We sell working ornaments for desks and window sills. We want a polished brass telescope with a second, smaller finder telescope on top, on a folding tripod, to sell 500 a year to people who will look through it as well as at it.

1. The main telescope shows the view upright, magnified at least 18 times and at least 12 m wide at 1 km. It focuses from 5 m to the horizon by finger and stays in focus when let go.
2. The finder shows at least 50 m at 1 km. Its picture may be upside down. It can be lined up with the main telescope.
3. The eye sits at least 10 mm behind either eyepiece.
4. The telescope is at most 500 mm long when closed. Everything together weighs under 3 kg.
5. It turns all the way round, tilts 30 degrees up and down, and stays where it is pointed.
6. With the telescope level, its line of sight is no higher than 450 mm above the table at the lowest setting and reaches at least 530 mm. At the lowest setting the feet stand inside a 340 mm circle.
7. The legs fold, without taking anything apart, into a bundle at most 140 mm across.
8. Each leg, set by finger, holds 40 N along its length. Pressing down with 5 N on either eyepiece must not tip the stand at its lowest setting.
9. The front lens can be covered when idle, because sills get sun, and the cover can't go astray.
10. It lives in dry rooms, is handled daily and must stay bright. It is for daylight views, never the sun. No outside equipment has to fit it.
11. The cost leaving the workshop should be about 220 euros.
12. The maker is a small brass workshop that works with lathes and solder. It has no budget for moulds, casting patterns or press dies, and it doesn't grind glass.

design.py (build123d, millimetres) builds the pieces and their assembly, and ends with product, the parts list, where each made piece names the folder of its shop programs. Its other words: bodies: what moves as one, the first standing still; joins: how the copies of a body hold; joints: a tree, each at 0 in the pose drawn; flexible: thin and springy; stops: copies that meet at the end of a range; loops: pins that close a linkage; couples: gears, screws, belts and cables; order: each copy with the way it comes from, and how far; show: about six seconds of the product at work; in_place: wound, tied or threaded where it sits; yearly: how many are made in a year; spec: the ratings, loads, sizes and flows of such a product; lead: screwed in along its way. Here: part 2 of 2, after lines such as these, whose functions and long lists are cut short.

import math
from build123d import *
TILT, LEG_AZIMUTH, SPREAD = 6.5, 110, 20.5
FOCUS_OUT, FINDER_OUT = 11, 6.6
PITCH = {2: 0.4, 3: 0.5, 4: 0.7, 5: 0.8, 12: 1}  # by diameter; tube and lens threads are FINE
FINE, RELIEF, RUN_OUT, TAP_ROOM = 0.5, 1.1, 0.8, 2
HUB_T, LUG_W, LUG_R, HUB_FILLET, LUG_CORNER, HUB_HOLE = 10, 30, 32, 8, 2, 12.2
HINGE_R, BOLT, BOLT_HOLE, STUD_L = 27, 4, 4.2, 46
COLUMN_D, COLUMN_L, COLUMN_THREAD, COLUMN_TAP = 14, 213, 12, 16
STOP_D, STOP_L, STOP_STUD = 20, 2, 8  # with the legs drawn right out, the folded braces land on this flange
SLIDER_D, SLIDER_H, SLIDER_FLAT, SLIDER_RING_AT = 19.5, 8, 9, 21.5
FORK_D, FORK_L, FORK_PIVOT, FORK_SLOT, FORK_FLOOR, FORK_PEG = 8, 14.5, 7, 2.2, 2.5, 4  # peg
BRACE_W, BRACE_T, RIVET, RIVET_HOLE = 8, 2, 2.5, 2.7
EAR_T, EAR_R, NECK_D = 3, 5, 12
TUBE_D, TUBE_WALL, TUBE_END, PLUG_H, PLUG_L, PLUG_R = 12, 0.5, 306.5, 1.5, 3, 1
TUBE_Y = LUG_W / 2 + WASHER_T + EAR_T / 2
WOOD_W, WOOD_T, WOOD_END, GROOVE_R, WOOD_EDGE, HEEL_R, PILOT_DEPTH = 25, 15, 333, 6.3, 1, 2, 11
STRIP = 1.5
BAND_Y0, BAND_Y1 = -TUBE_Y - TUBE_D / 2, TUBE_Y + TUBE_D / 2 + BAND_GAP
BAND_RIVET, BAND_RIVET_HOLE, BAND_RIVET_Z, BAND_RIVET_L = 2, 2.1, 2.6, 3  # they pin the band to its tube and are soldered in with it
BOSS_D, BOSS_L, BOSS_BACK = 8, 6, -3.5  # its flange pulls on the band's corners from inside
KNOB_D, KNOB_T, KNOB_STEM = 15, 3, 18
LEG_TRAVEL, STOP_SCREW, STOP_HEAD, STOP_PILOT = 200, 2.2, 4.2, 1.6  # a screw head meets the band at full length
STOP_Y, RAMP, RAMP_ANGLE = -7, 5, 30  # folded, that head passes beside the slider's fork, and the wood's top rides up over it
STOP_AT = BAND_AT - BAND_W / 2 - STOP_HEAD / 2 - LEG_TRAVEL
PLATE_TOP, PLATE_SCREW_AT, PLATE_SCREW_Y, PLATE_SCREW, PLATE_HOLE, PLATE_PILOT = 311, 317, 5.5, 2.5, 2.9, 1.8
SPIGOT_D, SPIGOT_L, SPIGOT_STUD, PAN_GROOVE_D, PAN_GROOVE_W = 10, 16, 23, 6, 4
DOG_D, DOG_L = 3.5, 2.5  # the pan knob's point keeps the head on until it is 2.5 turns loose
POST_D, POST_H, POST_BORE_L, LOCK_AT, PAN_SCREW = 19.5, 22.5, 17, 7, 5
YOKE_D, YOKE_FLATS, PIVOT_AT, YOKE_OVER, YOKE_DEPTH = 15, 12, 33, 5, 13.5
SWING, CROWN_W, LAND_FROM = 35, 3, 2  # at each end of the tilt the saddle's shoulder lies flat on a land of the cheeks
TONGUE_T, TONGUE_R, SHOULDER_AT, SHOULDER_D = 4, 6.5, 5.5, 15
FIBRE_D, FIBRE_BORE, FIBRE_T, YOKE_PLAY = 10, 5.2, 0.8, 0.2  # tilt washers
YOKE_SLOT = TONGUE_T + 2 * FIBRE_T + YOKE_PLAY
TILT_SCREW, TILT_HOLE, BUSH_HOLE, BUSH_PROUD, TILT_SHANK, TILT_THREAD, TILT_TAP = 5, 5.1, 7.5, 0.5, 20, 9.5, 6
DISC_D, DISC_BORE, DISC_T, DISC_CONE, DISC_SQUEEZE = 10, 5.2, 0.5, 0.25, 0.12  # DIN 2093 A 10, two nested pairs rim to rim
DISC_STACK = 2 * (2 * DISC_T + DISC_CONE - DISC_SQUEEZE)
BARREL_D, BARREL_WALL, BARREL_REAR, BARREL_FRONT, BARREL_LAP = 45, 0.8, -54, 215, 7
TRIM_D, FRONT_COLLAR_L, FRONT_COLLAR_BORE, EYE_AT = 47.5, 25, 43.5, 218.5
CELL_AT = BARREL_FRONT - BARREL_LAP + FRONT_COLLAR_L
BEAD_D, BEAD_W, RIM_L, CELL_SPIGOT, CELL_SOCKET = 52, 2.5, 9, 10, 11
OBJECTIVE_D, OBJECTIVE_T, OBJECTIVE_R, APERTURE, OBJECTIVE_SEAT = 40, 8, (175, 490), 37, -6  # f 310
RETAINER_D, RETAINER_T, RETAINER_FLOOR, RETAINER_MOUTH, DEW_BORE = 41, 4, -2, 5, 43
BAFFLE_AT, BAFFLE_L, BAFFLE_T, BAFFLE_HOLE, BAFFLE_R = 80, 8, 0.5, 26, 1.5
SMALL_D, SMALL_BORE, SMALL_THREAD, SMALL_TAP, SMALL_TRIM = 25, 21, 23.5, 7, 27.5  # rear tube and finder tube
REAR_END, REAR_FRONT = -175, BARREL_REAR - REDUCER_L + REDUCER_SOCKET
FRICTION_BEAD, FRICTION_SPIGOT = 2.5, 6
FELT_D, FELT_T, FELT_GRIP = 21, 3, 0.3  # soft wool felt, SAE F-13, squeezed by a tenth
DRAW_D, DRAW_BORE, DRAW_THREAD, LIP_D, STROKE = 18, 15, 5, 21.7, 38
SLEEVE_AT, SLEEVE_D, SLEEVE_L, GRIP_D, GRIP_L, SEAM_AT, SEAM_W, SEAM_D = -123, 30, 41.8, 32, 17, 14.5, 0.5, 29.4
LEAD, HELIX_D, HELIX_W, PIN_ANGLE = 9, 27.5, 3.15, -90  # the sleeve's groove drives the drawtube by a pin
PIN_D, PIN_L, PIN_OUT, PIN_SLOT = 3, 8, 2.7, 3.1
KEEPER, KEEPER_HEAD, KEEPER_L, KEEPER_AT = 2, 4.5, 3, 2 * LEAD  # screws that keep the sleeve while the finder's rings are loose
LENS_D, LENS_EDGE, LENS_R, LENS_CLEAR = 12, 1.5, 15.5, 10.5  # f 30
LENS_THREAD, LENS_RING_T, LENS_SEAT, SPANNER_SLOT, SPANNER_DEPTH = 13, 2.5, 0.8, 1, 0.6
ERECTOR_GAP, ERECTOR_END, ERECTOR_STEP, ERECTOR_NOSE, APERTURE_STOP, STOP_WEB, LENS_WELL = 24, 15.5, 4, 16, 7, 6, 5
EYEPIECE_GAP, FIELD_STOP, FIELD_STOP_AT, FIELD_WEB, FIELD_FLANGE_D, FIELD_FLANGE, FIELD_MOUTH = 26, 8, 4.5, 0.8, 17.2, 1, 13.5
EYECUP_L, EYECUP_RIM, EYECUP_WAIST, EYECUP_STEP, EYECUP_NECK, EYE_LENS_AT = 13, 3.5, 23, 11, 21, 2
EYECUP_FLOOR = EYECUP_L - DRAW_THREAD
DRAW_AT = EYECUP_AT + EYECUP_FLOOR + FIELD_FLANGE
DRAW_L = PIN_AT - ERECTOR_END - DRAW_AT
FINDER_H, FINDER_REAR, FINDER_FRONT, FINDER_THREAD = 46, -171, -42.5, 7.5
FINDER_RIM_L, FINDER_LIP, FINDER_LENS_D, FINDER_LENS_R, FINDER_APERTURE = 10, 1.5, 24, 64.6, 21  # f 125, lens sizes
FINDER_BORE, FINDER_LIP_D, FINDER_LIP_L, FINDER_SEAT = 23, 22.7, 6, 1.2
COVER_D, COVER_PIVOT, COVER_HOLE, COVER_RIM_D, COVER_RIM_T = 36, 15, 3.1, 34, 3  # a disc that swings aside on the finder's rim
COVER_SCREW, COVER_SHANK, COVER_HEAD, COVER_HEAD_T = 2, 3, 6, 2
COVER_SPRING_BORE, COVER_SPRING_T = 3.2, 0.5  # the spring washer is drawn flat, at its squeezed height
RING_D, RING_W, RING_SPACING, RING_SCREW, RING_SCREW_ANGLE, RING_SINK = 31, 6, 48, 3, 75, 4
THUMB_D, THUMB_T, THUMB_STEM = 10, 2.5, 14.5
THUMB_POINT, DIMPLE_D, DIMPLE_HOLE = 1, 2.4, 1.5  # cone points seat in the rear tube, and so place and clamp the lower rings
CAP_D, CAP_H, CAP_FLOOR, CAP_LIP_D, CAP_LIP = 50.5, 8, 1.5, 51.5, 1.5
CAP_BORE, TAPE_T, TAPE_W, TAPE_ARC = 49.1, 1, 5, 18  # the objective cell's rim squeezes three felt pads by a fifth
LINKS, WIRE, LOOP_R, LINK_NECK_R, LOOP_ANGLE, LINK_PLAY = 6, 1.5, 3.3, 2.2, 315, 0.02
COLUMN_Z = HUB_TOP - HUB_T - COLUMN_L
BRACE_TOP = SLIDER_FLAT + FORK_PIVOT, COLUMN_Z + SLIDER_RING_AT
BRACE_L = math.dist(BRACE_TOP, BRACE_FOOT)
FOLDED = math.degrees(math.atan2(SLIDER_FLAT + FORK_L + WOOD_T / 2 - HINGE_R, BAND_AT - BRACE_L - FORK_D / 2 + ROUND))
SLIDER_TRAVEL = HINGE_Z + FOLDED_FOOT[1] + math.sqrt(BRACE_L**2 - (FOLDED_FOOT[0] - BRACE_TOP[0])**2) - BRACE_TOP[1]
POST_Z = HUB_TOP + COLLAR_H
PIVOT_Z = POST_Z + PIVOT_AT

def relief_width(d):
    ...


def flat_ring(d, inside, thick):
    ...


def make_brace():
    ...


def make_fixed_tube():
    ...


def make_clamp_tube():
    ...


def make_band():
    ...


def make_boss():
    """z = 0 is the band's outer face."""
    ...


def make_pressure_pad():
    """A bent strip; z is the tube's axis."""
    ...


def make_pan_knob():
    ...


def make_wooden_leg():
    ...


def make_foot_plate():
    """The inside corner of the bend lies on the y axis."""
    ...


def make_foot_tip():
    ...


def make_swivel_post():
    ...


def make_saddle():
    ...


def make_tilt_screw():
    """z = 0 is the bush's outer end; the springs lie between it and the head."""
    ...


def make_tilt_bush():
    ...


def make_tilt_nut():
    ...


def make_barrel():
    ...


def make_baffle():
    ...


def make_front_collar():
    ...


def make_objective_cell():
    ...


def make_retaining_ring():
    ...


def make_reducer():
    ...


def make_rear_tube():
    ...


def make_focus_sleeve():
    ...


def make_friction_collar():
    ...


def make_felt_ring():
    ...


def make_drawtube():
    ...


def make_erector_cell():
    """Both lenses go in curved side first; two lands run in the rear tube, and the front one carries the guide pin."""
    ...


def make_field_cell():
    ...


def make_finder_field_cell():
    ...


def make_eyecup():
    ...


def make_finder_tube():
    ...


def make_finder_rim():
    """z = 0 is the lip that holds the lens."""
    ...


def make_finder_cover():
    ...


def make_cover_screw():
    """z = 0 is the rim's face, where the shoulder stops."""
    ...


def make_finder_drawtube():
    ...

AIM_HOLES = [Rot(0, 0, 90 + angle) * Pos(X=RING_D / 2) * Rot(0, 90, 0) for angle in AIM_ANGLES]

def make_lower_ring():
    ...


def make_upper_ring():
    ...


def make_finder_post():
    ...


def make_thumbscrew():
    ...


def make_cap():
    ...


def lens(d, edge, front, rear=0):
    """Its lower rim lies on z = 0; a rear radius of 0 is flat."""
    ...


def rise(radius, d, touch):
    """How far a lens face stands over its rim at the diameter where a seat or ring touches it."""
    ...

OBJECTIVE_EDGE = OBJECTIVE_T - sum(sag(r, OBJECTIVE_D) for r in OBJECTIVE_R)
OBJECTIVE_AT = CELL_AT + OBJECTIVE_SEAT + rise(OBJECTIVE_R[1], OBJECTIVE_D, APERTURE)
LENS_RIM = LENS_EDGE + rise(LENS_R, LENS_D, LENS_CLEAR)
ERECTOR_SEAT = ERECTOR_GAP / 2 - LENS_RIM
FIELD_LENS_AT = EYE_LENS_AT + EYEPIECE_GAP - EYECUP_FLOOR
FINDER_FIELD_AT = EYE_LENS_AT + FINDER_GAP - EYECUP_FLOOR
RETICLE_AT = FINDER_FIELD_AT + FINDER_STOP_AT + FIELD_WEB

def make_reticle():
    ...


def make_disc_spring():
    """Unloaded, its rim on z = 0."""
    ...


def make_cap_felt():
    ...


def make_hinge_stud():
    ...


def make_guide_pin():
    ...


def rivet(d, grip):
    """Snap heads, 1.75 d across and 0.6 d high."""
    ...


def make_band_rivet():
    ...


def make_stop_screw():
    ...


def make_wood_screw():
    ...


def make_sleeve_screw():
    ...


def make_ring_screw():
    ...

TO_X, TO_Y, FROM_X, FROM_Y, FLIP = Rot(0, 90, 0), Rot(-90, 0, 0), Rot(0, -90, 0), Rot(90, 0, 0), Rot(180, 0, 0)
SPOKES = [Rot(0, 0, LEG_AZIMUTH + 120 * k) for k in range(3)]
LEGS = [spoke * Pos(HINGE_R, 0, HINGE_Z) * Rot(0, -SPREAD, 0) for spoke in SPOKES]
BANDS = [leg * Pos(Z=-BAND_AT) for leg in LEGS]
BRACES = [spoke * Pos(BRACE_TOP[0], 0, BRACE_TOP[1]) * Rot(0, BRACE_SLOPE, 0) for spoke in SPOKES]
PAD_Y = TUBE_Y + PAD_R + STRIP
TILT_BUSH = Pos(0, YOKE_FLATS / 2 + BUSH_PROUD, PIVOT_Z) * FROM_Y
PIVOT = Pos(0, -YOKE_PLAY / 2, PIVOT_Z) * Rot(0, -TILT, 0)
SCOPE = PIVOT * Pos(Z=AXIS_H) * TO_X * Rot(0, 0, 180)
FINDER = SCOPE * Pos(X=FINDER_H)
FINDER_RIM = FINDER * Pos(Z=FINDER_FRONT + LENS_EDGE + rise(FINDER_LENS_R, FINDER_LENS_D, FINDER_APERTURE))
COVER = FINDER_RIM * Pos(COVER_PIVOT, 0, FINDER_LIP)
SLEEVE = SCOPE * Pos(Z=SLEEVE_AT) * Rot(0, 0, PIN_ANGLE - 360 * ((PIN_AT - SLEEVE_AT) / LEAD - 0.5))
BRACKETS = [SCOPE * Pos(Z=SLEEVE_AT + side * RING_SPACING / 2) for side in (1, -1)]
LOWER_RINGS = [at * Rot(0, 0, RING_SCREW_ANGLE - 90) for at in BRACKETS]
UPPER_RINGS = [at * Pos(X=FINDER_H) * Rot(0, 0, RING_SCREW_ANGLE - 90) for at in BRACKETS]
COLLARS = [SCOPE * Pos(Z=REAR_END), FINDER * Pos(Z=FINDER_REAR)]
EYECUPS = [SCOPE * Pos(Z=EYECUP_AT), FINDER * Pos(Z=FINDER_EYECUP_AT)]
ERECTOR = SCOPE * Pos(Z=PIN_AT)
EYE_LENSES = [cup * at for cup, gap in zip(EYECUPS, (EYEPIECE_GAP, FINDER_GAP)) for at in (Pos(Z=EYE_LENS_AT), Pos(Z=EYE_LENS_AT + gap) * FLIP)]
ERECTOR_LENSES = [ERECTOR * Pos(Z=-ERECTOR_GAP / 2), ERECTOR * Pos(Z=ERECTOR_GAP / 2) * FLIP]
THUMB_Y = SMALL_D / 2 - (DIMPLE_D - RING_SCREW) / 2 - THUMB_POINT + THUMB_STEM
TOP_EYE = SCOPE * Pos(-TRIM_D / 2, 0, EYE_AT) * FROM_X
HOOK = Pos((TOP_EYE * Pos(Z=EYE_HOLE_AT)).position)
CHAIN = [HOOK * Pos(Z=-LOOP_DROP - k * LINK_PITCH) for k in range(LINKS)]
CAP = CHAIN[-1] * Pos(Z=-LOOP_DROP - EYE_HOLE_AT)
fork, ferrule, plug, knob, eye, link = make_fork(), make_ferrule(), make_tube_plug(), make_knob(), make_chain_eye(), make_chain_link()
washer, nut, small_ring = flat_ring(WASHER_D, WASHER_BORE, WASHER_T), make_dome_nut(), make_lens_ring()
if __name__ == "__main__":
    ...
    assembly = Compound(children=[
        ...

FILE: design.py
        *[at * Pos(SLIDER_FLAT, 0, BRACE_TOP[1]) * TO_X * fork for at in SPOKES],  # Fork
        *[at * Pos(BRACE_L / 2, BRACE_T / 2, 0) * FROM_Y * make_brace() for at in BRACES],  # Brace
        *[at * Pos(x, FORK_D / 2, 0) * TO_Y * rivet(RIVET, FORK_D) for x in (BRACE_L, 0) for at in BRACES],  # Rivet

        *[at * Pos(Y=y) * ferrule for y in (-TUBE_Y, TUBE_Y) for at in LEGS],  # Ferrule
        *[at * Pos(Y=-TUBE_Y) * make_fixed_tube() for at in LEGS],  # Fixed tube
        *[at * Pos(Y=TUBE_Y) * make_clamp_tube() for at in LEGS],  # Clamp tube
        *[at * Pos(0, y, -TUBE_END) * plug for y in (-TUBE_Y, TUBE_Y) for at in LEGS],  # Tube plug
        *[at * Pos(Y=STUD_L / 2) * TO_Y * make_hinge_stud() for at in LEGS],  # Hinge stud
        *[at * side * Pos(Z=LUG_W / 2) * washer for side in (FROM_Y, TO_Y) for at in LEGS],  # Friction washer
        *[at * side * Pos(Z=TUBE_Y + EAR_T / 2) * nut for side in (FROM_Y, TO_Y) for at in LEGS],  # Dome nut
        *[at * make_band() for at in BANDS],  # Band
        *[at * Pos(0, BAND_Y0 - STRIP, z) * FROM_Y * make_band_rivet() for z in (-BAND_RIVET_Z, BAND_RIVET_Z) for at in BANDS],  # Band rivet
        *[at * Pos(Y=BAND_Y1 + STRIP) * TO_Y * make_boss() for at in BANDS],  # Boss
        *[at * Pos(Y=TUBE_Y) * make_pressure_pad() for at in BANDS],  # Pressure pad
        *[at * Pos(Y=PAD_Y + KNOB_STEM) * FROM_Y * knob for at in BANDS],  # Knob
        *[at * make_wooden_leg() for at in LEGS],  # Wooden leg
        *[at * Pos(-WOOD_T / 2, STOP_Y, -STOP_AT) * FROM_X * make_stop_screw() for at in LEGS],  # Stop screw
        *[at * Pos(WOOD_T / 2, 0, -WOOD_END) * make_foot_plate() for at in LEGS],  # Foot plate
        *[at * Pos(Z=-WOOD_END - STRIP) * make_foot_tip() for at in LEGS],  # Foot tip
        *[at * Pos(WOOD_T / 2 + STRIP, y, -PLATE_SCREW_AT) * TO_X * make_wood_screw() for y in (-PLATE_SCREW_Y, PLATE_SCREW_Y) for at in LEGS],  # Wood screw
        Pos(Z=POST_Z) * make_swivel_post(),  # Swivel post-1
        Pos(0, -PAN_GROOVE_D / 2 - KNOB_STEM, POST_Z + LOCK_AT) * TO_Y * make_pan_knob(),  # Pan knob-1
        TILT_BUSH * make_tilt_screw(),  # Tilt screw-1
        *[TILT_BUSH * Pos(Z=-DISC_STACK / 2) * side * Pos(Z=z) * make_disc_spring() for side, z in ((FLIP, DISC_T), (FLIP, 0), (Pos(), 0), (Pos(), DISC_T))],  # Disc spring
        TILT_BUSH * make_tilt_bush(),  # Tilt bush-1
        *[PIVOT * side * Pos(Z=TONGUE_T / 2) * flat_ring(FIBRE_D, FIBRE_BORE, FIBRE_T) for side in (FROM_Y, TO_Y)],  # Tilt washer
        Pos(0, -YOKE_FLATS / 2, PIVOT_Z) * TO_Y * make_tilt_nut(),  # Tilt nut-1
        PIVOT * make_saddle(),  # Saddle-1
        SCOPE * make_barrel(),  # Barrel-1
        SCOPE * Pos(Z=BAFFLE_AT) * make_baffle(),  # Baffle-1
        SCOPE * Pos(Z=CELL_AT - FRONT_COLLAR_L) * make_front_collar(),  # Front collar-1
        SCOPE * Pos(Z=CELL_AT) * make_objective_cell(),  # Objective cell-1
        SCOPE * Pos(Z=OBJECTIVE_AT) * lens(OBJECTIVE_D, OBJECTIVE_EDGE, *OBJECTIVE_R),  # Objective-1

        SCOPE * Pos(Z=OBJECTIVE_AT + OBJECTIVE_EDGE + rise(OBJECTIVE_R[0], OBJECTIVE_D, APERTURE)) * make_retaining_ring(),  # Retaining ring-1
        SCOPE * Pos(Z=BARREL_REAR) * make_reducer(),  # Reducer-1
        SCOPE * make_rear_tube(),  # Rear tube-1
        SLEEVE * make_focus_sleeve(),  # Focus sleeve-1
        *[SLEEVE * Pos(SLEEVE_D / 2, 0, z) * TO_X * make_sleeve_screw() for z in (-KEEPER_AT, KEEPER_AT)],  # Sleeve screw
        ERECTOR * make_erector_cell(),  # Erector cell-1
        ERECTOR * Pos(Y=-LIP_D / 2 - PIN_OUT) * TO_Y * make_guide_pin(),  # Guide pin-1
        SCOPE * Pos(Z=DRAW_AT) * make_drawtube(),  # Drawtube-1
        EYECUPS[0] * Pos(Z=EYECUP_FLOOR) * make_field_cell(),  # Field cell-1
        EYECUPS[1] * Pos(Z=EYECUP_FLOOR) * make_finder_field_cell(),  # Finder field cell-1
        *[at * lens(LENS_D, LENS_EDGE, LENS_R) for at in EYE_LENSES + ERECTOR_LENSES],  # Small lens
        *[at * Pos(Z=LENS_RIM) * small_ring for at in EYE_LENSES],  # Lens ring
        *[at * FLIP * small_ring for at in ERECTOR_LENSES],  # Lens ring
        *[at * make_friction_collar() for at in COLLARS],  # Friction collar
        *[at * Pos(Z=FRICTION_SPIGOT - FELT_T) * make_felt_ring() for at in COLLARS],  # Felt ring
        *[at * make_eyecup() for at in EYECUPS],  # Eyecup
        *[at * make_lower_ring() for at in LOWER_RINGS],  # Lower ring
        *[at * make_upper_ring() for at in UPPER_RINGS],  # Upper ring
        *[at * Pos(X=FINDER_H / 2) * TO_X * make_finder_post() for at in BRACKETS],  # Finder post
        *[at * Pos(Y=THUMB_Y) * FROM_Y * make_thumbscrew() for at in LOWER_RINGS],  # Thumbscrew
        *[at * hole * make_ring_screw() for hole in AIM_HOLES for at in UPPER_RINGS],  # Ring screw
        FINDER * make_finder_tube(),  # Finder tube-1
        FINDER * Pos(Z=FINDER_FRONT) * lens(FINDER_LENS_D, LENS_EDGE, FINDER_LENS_R),  # Finder objective-1
        FINDER_RIM * make_finder_rim(),  # Finder rim-1
        COVER * Pos(X=COVER_PIVOT) * make_finder_cover(),  # Finder cover-1
        COVER * Pos(Z=STRIP) * flat_ring(COVER_HEAD, COVER_SPRING_BORE, COVER_SPRING_T),  # Cover spring-1
        COVER * make_cover_screw(),  # Cover screw-1
        EYECUPS[1] * Pos(Z=EYECUP_FLOOR + FIELD_FLANGE) * make_finder_drawtube(),  # Finder drawtube-1
        EYECUPS[1] * Pos(Z=EYECUP_FLOOR + RETICLE_AT) * make_reticle(),  # Reticle-1
        TOP_EYE * eye,  # Chain eye-1
        *[at * link for at in CHAIN],  # Chain link
        CAP * Rot(0, 0, 90) * eye,  # Chain eye-2
        CAP * make_cap(),  # Cap-1
        *[CAP * spoke * Pos(Z=-CAP_FLOOR - TAPE_W) * make_cap_felt() for spoke in SPOKES],  # Cap felt
    ])


def thread(male, d, z0, z1, x=0):
    return {"male": male, "d": d, "pitch": PITCH.get(d, FINE), "from": [x, 0, z0], "to": [x, 0, z1]}


def side_thread(d, y0, y1, z):
    return {"male": False, "d": d, "pitch": PITCH[d], "from": [0, y0, z], "to": [0, y1, z]}


# Each thread runs from its start to its end
WELL_END = LENS_SEAT + RUN_OUT

THREADS = {
    "Column": [thread(False, COLUMN_THREAD, 0, COLUMN_TAP), thread(False, COLUMN_THREAD, COLUMN_L, COLUMN_L - COLUMN_TAP)],
    "End stop": [thread(True, COLUMN_THREAD, STOP_STUD, relief_width(COLUMN_THREAD))],
    "Pan spigot": [thread(True, COLUMN_THREAD, -SPIGOT_STUD, -relief_width(COLUMN_THREAD))],
    "Boss": [thread(False, BOLT, BOSS_BACK, BOSS_L)],
    "Knob": [thread(True, BOLT, KNOB_STEM, TAP_ROOM)],
    "Pan knob": [thread(True, PAN_SCREW, KNOB_STEM - DOG_L, TAP_ROOM)],
    "Swivel post": [side_thread(PAN_SCREW, -POST_D / 2, -SPIGOT_D / 2, LOCK_AT), side_thread(TILT_SCREW, -YOKE_FLATS / 2, -YOKE_SLOT / 2, PIVOT_AT)],
    "Tilt screw": [thread(True, TILT_SCREW, TILT_SHANK - DISC_STACK, TILT_SHANK - DISC_STACK - TILT_THREAD)],
    "Tilt nut": [thread(False, TILT_SCREW, 0, -TILT_TAP)],
    "Front collar": [thread(False, BARREL_D, FRONT_COLLAR_L, FRONT_COLLAR_L - CELL_SOCKET + RELIEF)],
    "Objective cell": [thread(True, BARREL_D, -CELL_SPIGOT, -RELIEF), thread(False, RETAINER_D, RETAINER_MOUTH, RETAINER_FLOOR + RUN_OUT)],
    "Retaining ring": [thread(True, RETAINER_D, 0, RETAINER_T)],
    "Rear tube": [thread(False, SMALL_THREAD, REAR_END, REAR_END + SMALL_TAP)],
    "Friction collar": [thread(True, SMALL_THREAD, FRICTION_SPIGOT, RELIEF)],
    "Drawtube": [thread(True, DRAW_D, DRAW_L, DRAW_L - DRAW_THREAD - RUN_OUT), thread(True, DRAW_D, 0, DRAW_THREAD)],
    "Erector cell": [thread(False, DRAW_D, -ERECTOR_END - DRAW_THREAD, -ERECTOR_END - RELIEF),
                     *[thread(False, LENS_THREAD, side * ERECTOR_END, side * (ERECTOR_SEAT + WELL_END)) for side in (-1, 1)]],
    "Field cell": [thread(False, LENS_THREAD, FIELD_LENS_AT - LENS_WELL, FIELD_LENS_AT - WELL_END)],
    "Finder field cell": [thread(False, LENS_THREAD, FINDER_FIELD_AT - LENS_WELL, FINDER_FIELD_AT - WELL_END)],
    "Lens ring": [thread(True, LENS_THREAD, 0, LENS_RING_T)],
    "Eyecup": [thread(False, DRAW_D, EYECUP_L, EYECUP_FLOOR + RELIEF), thread(False, LENS_THREAD, EYECUP_FLOOR, EYE_LENS_AT + WELL_END)],
    "Finder tube": [thread(False, SMALL_THREAD, FINDER_REAR, FINDER_REAR + SMALL_TAP), thread(True, SMALL_D, FINDER_FRONT, FINDER_FRONT - FINDER_THREAD)],
    "Finder rim": [thread(False, SMALL_D, FINDER_LIP - FINDER_RIM_L, -FINDER_SEAT - RELIEF),
                   thread(False, COVER_SCREW, FINDER_LIP, FINDER_LIP - COVER_RIM_T, COVER_PIVOT)],
    "Cover screw": [thread(True, COVER_SCREW, -COVER_RIM_T, -RELIEF)],
    "Finder drawtube": [thread(True, DRAW_D, 0, DRAW_THREAD)],
    "Lower ring": [side_thread(RING_SCREW, RING_D / 2, SMALL_D / 2, 0)],
    "Thumbscrew": [thread(True, RING_SCREW, THUMB_STEM - THUMB_POINT, TAP_ROOM)],
}


def made(names, material="brass C360", finish="polished brass", **more):
    return {name: {"folder": name.lower().replace(" ", "_"), "material": material, "finish": finish, "threads": THREADS.get(name, []), **more}
            for name in names.split(", ")}


def glass(name, grams):
    return {"bought": name, "material": "glass", "finish": "clear glass", "grams": grams}


def way(at, *direction):
    """A direction of a placed piece, in the product's frame."""
    return list((at * Pos(direction)).position - at.position)


def put(copies, at, direction, travel):
    return {"put": copies.split(", "), "from": way(at, *direction), "travel": travel}


def from_inside(copy, leg):
    """Through the band's opening, then outward to the clamp side."""
    return {"put": [copy], "path": [way(leg, 0, -TUBE_Y, 0), way(leg, 0, 0, -50)]}


def group(name, first, *steps):
    return {"group": name, "steps": [{"put": first.split(", ")}, *steps]}


def joint(name, kind, on, moves, at, axis, **more):
    return {"name": name, "type": kind, "on": on, "moves": moves, "at": list(at.position), "axis": way(at, *axis), **more}


X, Y, Z, BACK_X, BACK_Y, BACK_Z = (1, 0, 0), (0, 1, 0), (0, 0, 1), (-1, 0, 0), (0, -1, 0), (0, 0, -1)
FLOOR, THREE = Location(), (1, 2, 3)


def leg_steps(k):
    leg = LEGS[k - 1]
    return [
        group(f"fixed side {k}", f"Fixed tube-{k}", put(f"Ferrule-{k}", leg, Z, 20)),
        group(f"clamp side {k}", f"Clamp tube-{k}", put(f"Ferrule-{k + 3}", leg, Z, 20), put(f"Tube plug-{k + 3}", leg, BACK_Z, 10), put(f"Pressure pad-{k}", leg, Y, 10)),
        group(f"foot {k}", f"Foot plate-{k}", put(f"Foot tip-{k}", leg, BACK_Z, 10)),
        group(f"leg {k}", f"Band-{k}", from_inside(f"Boss-{k}", leg), put(f"Fork-{k}", leg, BACK_X, 10), put(f"@fixed side {k}", leg, Z, 50),
              put(f"Band rivet-{k}, Band rivet-{k + 3}", leg, BACK_Y, 15), put(f"Tube plug-{k}", leg, BACK_Z, 10),
              put(f"@clamp side {k}", leg, Z, 50), put(f"Wooden leg-{k}", leg, BACK_Z, 290),
              put(f"Stop screw-{k}", leg, BACK_X, 15), put(f"Knob-{k}", leg, Y, 25), put(f"@foot {k}", leg, X, 20), put(f"Wood screw-{k}, Wood screw-{k + 3}", leg, X, 20)),
        put(f"@leg {k}", SPOKES[k - 1], X, 30), put(f"Friction washer-{k}, Friction washer-{k + 3}", FLOOR, Z, 15), put(f"Hinge stud-{k}", leg, Y, 50),
        put(f"Dome nut-{k}", leg, BACK_Y, 10), put(f"Dome nut-{k + 3}", leg, Y, 10),
        put(f"Brace-{k}", SPOKES[k - 1] * Rot(0, -SPREAD / 2, 0), BACK_Z, 15), put(f"Rivet-{k}, Rivet-{k + 3}", leg, Y, 15)]


def bracket_steps(k):
    return group(f"bracket {k}", f"Lower ring-{k}", put(f"Finder post-{k}", SCOPE, X, 10), put(f"Upper ring-{k}", SCOPE, X, 10))


product = {
    "name": "Twin-barrel brass telescope on a folding tripod",
    "yearly": 500,
    "pieces": {
        **made("Hub, End stop, Slider, Fork, Ferrule, Tube plug, Boss, Knob, Foot tip, Pan spigot, Pan knob, Swivel post, Saddle, Tilt screw, "
               "Tilt bush, Tilt nut, Front collar, Objective cell, Reducer, Focus sleeve, Friction collar, Eyecup, Finder rim, Lower ring, Upper ring, "
               "Finder post, Thumbscrew, Cover screw, Cap, Chain eye"),
        **made("Column, Brace, Fixed tube, Clamp tube, Band, Pressure pad, Foot plate, Finder cover, Chain link", "brass C260"),
        **made("Barrel, Drawtube", "brass C260", inside="matt black paint"),
        **made("Rear tube, Finder tube", "brass C260", inside="blackened brass"),  # no paint where the drawtubes slide
        **made("Finder drawtube", inside="matt black paint"),
        **made("Retaining ring, Erector cell, Field cell, Finder field cell, Lens ring", finish="blackened brass"),
        **made("Baffle", "brass C260", "blackened brass"),
        **made("Wooden leg", "mahogany", "mahogany"),
        **made("Felt ring", "felt", "black felt"),
        "Objective": glass("achromatic doublet 40 mm, f 310 mm, cemented", 25),
        "Small lens": glass("singlet lens 12 mm, plano-convex, f 30 mm, glass", 0.6),
        "Finder objective": glass("singlet lens 24 mm, plano-convex, f 125 mm, glass", 2.4),
        "Reticle": glass("cross-hair reticle 12 x 1 mm, etched glass", 0.3),
        "Disc spring": {"bought": "disc spring DIN 2093 A, 10 x 5.2 x 0.5, 325 N", "material": "spring steel 51CrV4", "finish": "phosphated, dark grey", "grams": 0.22, "flexible": True},
        "Cover spring": {"bought": "curved spring washer 3.2 x 6 x 0.4", "material": "spring steel 51CrV4", "finish": "phosphated, dark grey", "grams": 0.06},
        "Friction washer": {"bought": "NYLON M4", "finish": "#e8e0c8 plastic"},
        "Tilt washer": {"bought": "vulcanised fibre washer 5.2 x 10 x 0.8", "material": "vulcanised fibre", "finish": "#70301c plastic", "grams": 0.1},
        "Cap felt": {"bought": "self-adhesive soft felt tape 1 x 5, 8 long", "material": "felt", "finish": "black felt", "grams": 0.01},
        "Guide pin": {"bought": "ISO2338 3x8"},
        "Band rivet": {"bought": "round-head rivet DIN 660 2 x 3, brass", "material": "brass", "finish": "polished brass", "grams": 0.14},
        **{name: {"bought": size, "material": "brass", "finish": "polished brass"} for name, size in (
            ("Hinge stud", "ROD M4x46"), ("Dome nut", "DIN1587 M4"), ("Rivet", "RIVET 2.5x8"), ("Ring screw", "ISO4026 M3x3"), ("Stop screw", "TAPPING 2.2x9.5"),
            ("Wood screw", "WOOD 2.5x12"), ("Sleeve screw", "ISO10642 M2x3"))},
    },
    "bodies": {
        "hub": ["Hub-1", "Pan spigot-1", "Column-1", "End stop-1"],
        "slider": ["Slider-1", *[f"{name}-{k + 3}" for name in ("Fork", "Rivet") for k in THREE]],
        **{f"brace {k}": [f"Brace-{k}"] for k in THREE},
        # the clamp tube's free end follows its knob by half a millimetre
        **{f"leg {k}": [*[f"{name}-{k}" for name in ("Fixed tube", "Clamp tube", "Hinge stud", "Band", "Boss", "Fork", "Rivet", "Pressure pad")],
                        *[f"{name}-{n}" for name in ("Ferrule", "Tube plug", "Friction washer", "Dome nut", "Band rivet") for n in (k, k + 3)]] for k in THREE},
        **{f"wood {k}": [f"Wood screw-{k + 3}", *[f"{name}-{k}" for name in ("Wooden leg", "Stop screw", "Foot plate", "Foot tip", "Wood screw")]] for k in THREE},
        **{f"knob {k}": [f"Knob-{k}"] for k in THREE},
        "pan knob": ["Pan knob-1"],
        # the tilt screw, ring screws and thumbscrews are turned only to set the friction, aim the finder and fix its brackets
        "post": ["Swivel post-1", "Tilt screw-1", "Tilt bush-1", "Tilt nut-1", "Tilt washer-1", "Tilt washer-2", *[f"Disc spring-{k}" for k in (*THREE, 4)]],
        "telescope": [*[f"{name}-1" for name in ("Saddle", "Barrel", "Baffle", "Front collar", "Objective cell", "Objective", "Retaining ring", "Reducer", "Rear tube",
                                                 "Finder tube", "Finder objective", "Finder rim", "Cover screw", "Cover spring", "Chain eye")],
                      *[f"{name}-{k}" for name in ("Friction collar", "Felt ring", "Lower ring", "Upper ring", "Finder post", "Thumbscrew") for k in (1, 2)],
                      *[f"Ring screw-{k}" for k in range(1, 7)]],
        "sleeve": ["Focus sleeve-1", "Sleeve screw-1", "Sleeve screw-2"],
        "draw": ["Drawtube-1", "Erector cell-1", "Guide pin-1", "Field cell-1", "Eyecup-1", *[f"{name}-{k}" for name in ("Small lens", "Lens ring") for k in (1, 2, 5, 6)]],
        "finder cover": ["Finder cover-1"],
        "finder draw": ["Finder drawtube-1", "Finder field cell-1", "Reticle-1", "Eyecup-2", *[f"{name}-{k}" for name in ("Small lens", "Lens ring") for k in (3, 4)]],
        # every link swings in the next, and the cap also lifts to push onto the objective cell
        "cap": ["Cap-1", "Chain eye-2", *[f"Cap felt-{k}" for k in THREE], *[f"Chain link-{k + 1}" for k in range(LINKS)]],
    },
    "joins": [
        # soft-soldered with tin-silver, which leaves tube and strip hard, before polishing
        *[[f"{a}-{k + i}", f"{b}-{k}", "solder"] for k in THREE for a, i, b in (
            ("Ferrule", 0, "Fixed tube"), ("Ferrule", 3, "Clamp tube"), ("Tube plug", 0, "Fixed tube"), ("Tube plug", 3, "Clamp tube"),
            ("Band", 0, "Fixed tube"), ("Band rivet", 0, "Band"), ("Band rivet", 3, "Band"), ("Pressure pad", 0, "Clamp tube"),
            ("Boss", 0, "Band"), ("Fork", 0, "Band"), ("Foot tip", 0, "Foot plate"))],
        *[[f"Fork-{k + 3}", "Slider-1", "solder"] for k in THREE],
        *[[f"Finder post-{k}", f"{ring}-{k}", "solder"] for k in (1, 2) for ring in ("Lower ring", "Upper ring")],
        # on a mandrel, in a jig that sets the chain eye and the rear tube's dimples by the saddle
        *[[f"{name}-1", "Barrel-1", "solder"] for name in ("Saddle", "Front collar", "Reducer")],
        ["Rear tube-1", "Reducer-1", "solder"], ["Chain eye-1", "Front collar-1", "solder"], ["Chain eye-2", "Cap-1", "solder"],
        ["Pan spigot-1", "Hub-1", "glue"],  # retaining compound; the guide pin only stands in its hole, under the sleeve
        *[[f"Cap felt-{k}", "Cap-1", "glue"] for k in THREE], ["Reticle-1", "Finder field cell-1", "glue"], ["Cover screw-1", "Finder rim-1", "glue"],
        ["Baffle-1", "Barrel-1", "glue"], *[[f"Felt ring-{k}", f"Friction collar-{k}", "glue"] for k in (1, 2)],
        *[[f"Chain link-{k}", f"Chain link-{k + 1}", "linked"] for k in range(1, LINKS)], [f"Chain link-{LINKS}", "Chain eye-2", "linked"],
    ],

    "joints": [
        joint("pan lock", "screw", "post", "pan knob", Pos(Z=POST_Z + LOCK_AT), BACK_Y, pitch=PITCH[PAN_SCREW], range=[0, 8 * 360], comes_out=True),
        joint("pan", "hinge", "hub", "post", Pos(Z=POST_Z), Z, after={"pan lock": 180}, holds_by=["Pan knob-1", "Pan spigot-1"]),
        joint("tilt", "hinge", "post", "telescope", PIVOT, BACK_Y, range=[-SWING - TILT, SWING - TILT], holds_by=["Tilt washer-1", "Saddle-1"]),
        joint("focus", "hinge", "telescope", "sleeve", SLEEVE, Z, range=[-FOCUS_OUT * 360 / LEAD, (STROKE - FOCUS_OUT) * 360 / LEAD], holds_by=["Felt ring-1", "Drawtube-1"]),
        joint("draw", "slide", "telescope", "draw", ERECTOR, BACK_Z, range=[-FOCUS_OUT, STROKE - FOCUS_OUT], holds_by=["Felt ring-1", "Drawtube-1"]),
        # the finder's drawtube can also be twisted
        joint("finder draw", "slide", "telescope", "finder draw", EYECUPS[1], BACK_Z, range=[-FINDER_OUT, STROKE - FINDER_OUT], holds_by=["Felt ring-2", "Finder drawtube-1"]),
        joint("finder cover", "hinge", "telescope", "finder cover", COVER, Z, holds_by=["Cover spring-1", "Finder cover-1"]),
        joint("chain", "hinge", "telescope", "cap", HOOK, Y, slack=True),  # the top link swings both ways in its eye
        joint("slider", "slide", "hub", "slider", Pos(Z=COLUMN_Z), Z, range=[0, SLIDER_TRAVEL], lifted=True, holds_by=["Friction washer-1", "Hub-1"]),  # through the braces
        *[j for k, leg in zip(THREE, LEGS) for j in (
            joint(f"fold {k}", "hinge", "hub", f"leg {k}", leg, Y, range=[0, SPREAD - FOLDED], lifted=True, holds_by=[f"Friction washer-{k}", "Hub-1"]),
            joint(f"brace {k}", "hinge", "slider", f"brace {k}", BRACES[k - 1], Y),
            joint(f"leg lock {k}", "screw", f"leg {k}", f"knob {k}", BANDS[k - 1], Y, pitch=PITCH[BOLT], range=[0, 15 * 360], comes_out=True),
            joint(f"extend {k}", "slide", f"leg {k}", f"wood {k}", leg, BACK_Z, range=[0, LEG_TRAVEL], lifted=True, after={f"leg lock {k}": 180},
                  holds_by=[f"Clamp tube-{k}", f"Wooden leg-{k}"]))],
    ],
    "loops": [{"between": [f"brace {k}", f"leg {k}"], "at": list((at * Pos(X=BRACE_L)).position), "axis": way(at, *Y)} for k, at in zip(THREE, BRACES)],
    "couples": [{"follows": "draw", "drive": "focus", "ratio": LEAD / 360, "between": ["Guide pin-1", "Focus sleeve-1"]}],
    "stops": [
        {"joint": "slider", "at": 0, "between": ["Slider-1", "End stop-1"]},
        {"joint": "slider", "at": SLIDER_TRAVEL, "between": ["Fork-4", "Wooden leg-1"]},
        *[{"joint": "tilt", "at": end - TILT, "between": ["Saddle-1", "Swivel post-1"]} for end in (-SWING, SWING)],
        *[{"joint": "draw", "at": end - FOCUS_OUT, "between": ["Guide pin-1", "Rear tube-1"]} for end in (0, STROKE)],
        {"joint": "finder draw", "at": -FINDER_OUT, "between": ["Eyecup-2", "Friction collar-2"]},
        {"joint": "finder draw", "at": STROKE - FINDER_OUT, "between": ["Finder drawtube-1", "Friction collar-2"]},
        *[{"joint": f"extend {k}", "at": 0, "between": [f"Wooden leg-{k}", f"Ferrule-{k}"]} for k in THREE],
        *[{"joint": f"extend {k}", "at": LEG_TRAVEL, "between": [f"Stop screw-{k}", f"Band-{k}"]} for k in THREE],
    ],
    "order": [
        {"put": ["Hub-1"]}, put("Pan spigot-1", FLOOR, Z, 25), put("Column-1", FLOOR, BACK_Z, 15),
        group("spreader", "Slider-1", *[put(f"Fork-{k + 3}", SPOKES[k - 1], X, 10) for k in THREE]),
        put("@spreader", FLOOR, BACK_Z, 15), put("End stop-1", FLOOR, BACK_Z, 15),
        *[step for k in THREE for step in leg_steps(k)],
        put("Swivel post-1", FLOOR, Z, 25), put("Pan knob-1", FLOOR, BACK_Y, 15),
        bracket_steps(1), bracket_steps(2),
        *[group(f"collar {k}", f"Friction collar-{k}", put(f"Felt ring-{k}", SCOPE, Z, 10)) for k in (1, 2)],
        group("erector", "Erector cell-1", put("Small lens-5", SCOPE, BACK_Z, 15), put("Lens ring-5", SCOPE, BACK_Z, 15), put("Small lens-6", SCOPE, Z, 10),
              put("Lens ring-6", SCOPE, Z, 10), put("Drawtube-1", SCOPE, BACK_Z, 10)),
        *[group(f"field lens {k}", cell, put(f"Small lens-{2 * k}", SCOPE, BACK_Z, 25), put(f"Lens ring-{2 * k}", SCOPE, BACK_Z, 25), *more)
          for k, cell, more in ((1, "Field cell-1", []), (2, "Finder field cell-1", [put("Reticle-1", SCOPE, Z, 10)]))],
        *[group(f"eyepiece {k}", f"Eyecup-{k}", put(f"Small lens-{2 * k - 1}", SCOPE, Z, 15), put(f"Lens ring-{2 * k - 1}", SCOPE, Z, 15)) for k in (1, 2)],
        group("front collar", "Front collar-1", put("Chain eye-1", SCOPE, BACK_X, 10)),
        group("objective", "Objective cell-1", put("Objective-1", SCOPE, Z, 20), put("Retaining ring-1", SCOPE, Z, 15)),
        group("finder front", "Finder rim-1", put("Finder objective-1", SCOPE, BACK_Z, 15), put("Finder tube-1", SCOPE, BACK_Z, 10),
              put("Finder cover-1", SCOPE, Z, 10), put("Cover spring-1", SCOPE, Z, 10), put("Cover screw-1", SCOPE, Z, 10)),
        group("telescope", "Barrel-1", put("Saddle-1", SCOPE, BACK_X, 10), put("@front collar", SCOPE, Z, 10), put("Reducer-1", SCOPE, BACK_Z, 10),
              put("Rear tube-1", SCOPE, BACK_Z, 20), put("Baffle-1", SCOPE, Z, 160), put("@objective", SCOPE, Z, 15),
              put("@bracket 1", SCOPE, BACK_Z, 85), put("Thumbscrew-1", LOWER_RINGS[0], Y, 10), put("@erector", SCOPE, BACK_Z, 80), put("Guide pin-1", SCOPE, BACK_Y, 10),
              {**put("Focus sleeve-1", SCOPE, BACK_Z, 10 * LEAD), "lead": LEAD, "at": list(SLEEVE.position)}, put("Sleeve screw-1, Sleeve screw-2", SLEEVE, X, 10),
              put("@bracket 2", SCOPE, BACK_Z, 55), put("Thumbscrew-2", LOWER_RINGS[1], Y, 10), put("@collar 1", SCOPE, BACK_Z, 30),
              put("@field lens 1", SCOPE, BACK_Z, 30), put("@eyepiece 1", SCOPE, BACK_Z, 10), put("@finder front", SCOPE, Z, 85),
              *[put(f"Ring screw-{2 * k - 1}, Ring screw-{2 * k}", UPPER_RINGS[0] * hole, Z, 5) for k, hole in zip(THREE, AIM_HOLES)],
              put("Finder drawtube-1", SCOPE, BACK_Z, 55), put("@collar 2", SCOPE, BACK_Z, 35), put("@field lens 2", SCOPE, BACK_Z, 30), put("@eyepiece 2", SCOPE, BACK_Z, 10)),
        group("tilt screw", "Tilt screw-1", *[put(f"Disc spring-{k}", FLOOR, BACK_Y, 25) for k in (*THREE, 4)], put("Tilt bush-1", FLOOR, BACK_Y, 25)),
        put("@telescope", FLOOR, Z, 20), put("Tilt washer-1, Tilt washer-2", FLOOR, X, 15), put("@tilt screw", FLOOR, Y, 20), put("Tilt nut-1", FLOOR, BACK_Y, 10),
        *[{"put": [f"Chain link-{k}"], "in_place": "opened"} for k in range(1, LINKS)],
        group("cap", "Cap-1", put("Chain eye-2", FLOOR, Z, 10), put("Cap felt-1, Cap felt-2, Cap felt-3", FLOOR, BACK_Z, 10)),
        put("@cap", FLOOR, BACK_Z, 10), {"put": [f"Chain link-{LINKS}"], "in_place": "opened"},
    ],
    "show": [
        {"move": {"pan lock": 180}, "seconds": 0.5},
        {"move": {"pan": -45, "tilt": 20, "chain": 20}, "seconds": 1.5},
        {"move": {"focus": 900, "finder draw": 20}, "seconds": 1.5},
        {"move": {"pan": 0, "tilt": 0, "chain": 0, "focus": 0, "finder draw": 0}, "seconds": 1.5},
        {"move": {"slider": SLIDER_TRAVEL}, "seconds": 1}, {"move": {"slider": 0, "pan lock": 0}, "seconds": 1},
    ],
    "spec": {"grams": 2430, "work": [{"drive": "focus", "by": "finger", "out": "draw", "travel": STROKE, "newtons": 5}],
             "loads": [{"joint": f"extend {k}", "newtons": 50} for k in THREE]},
}
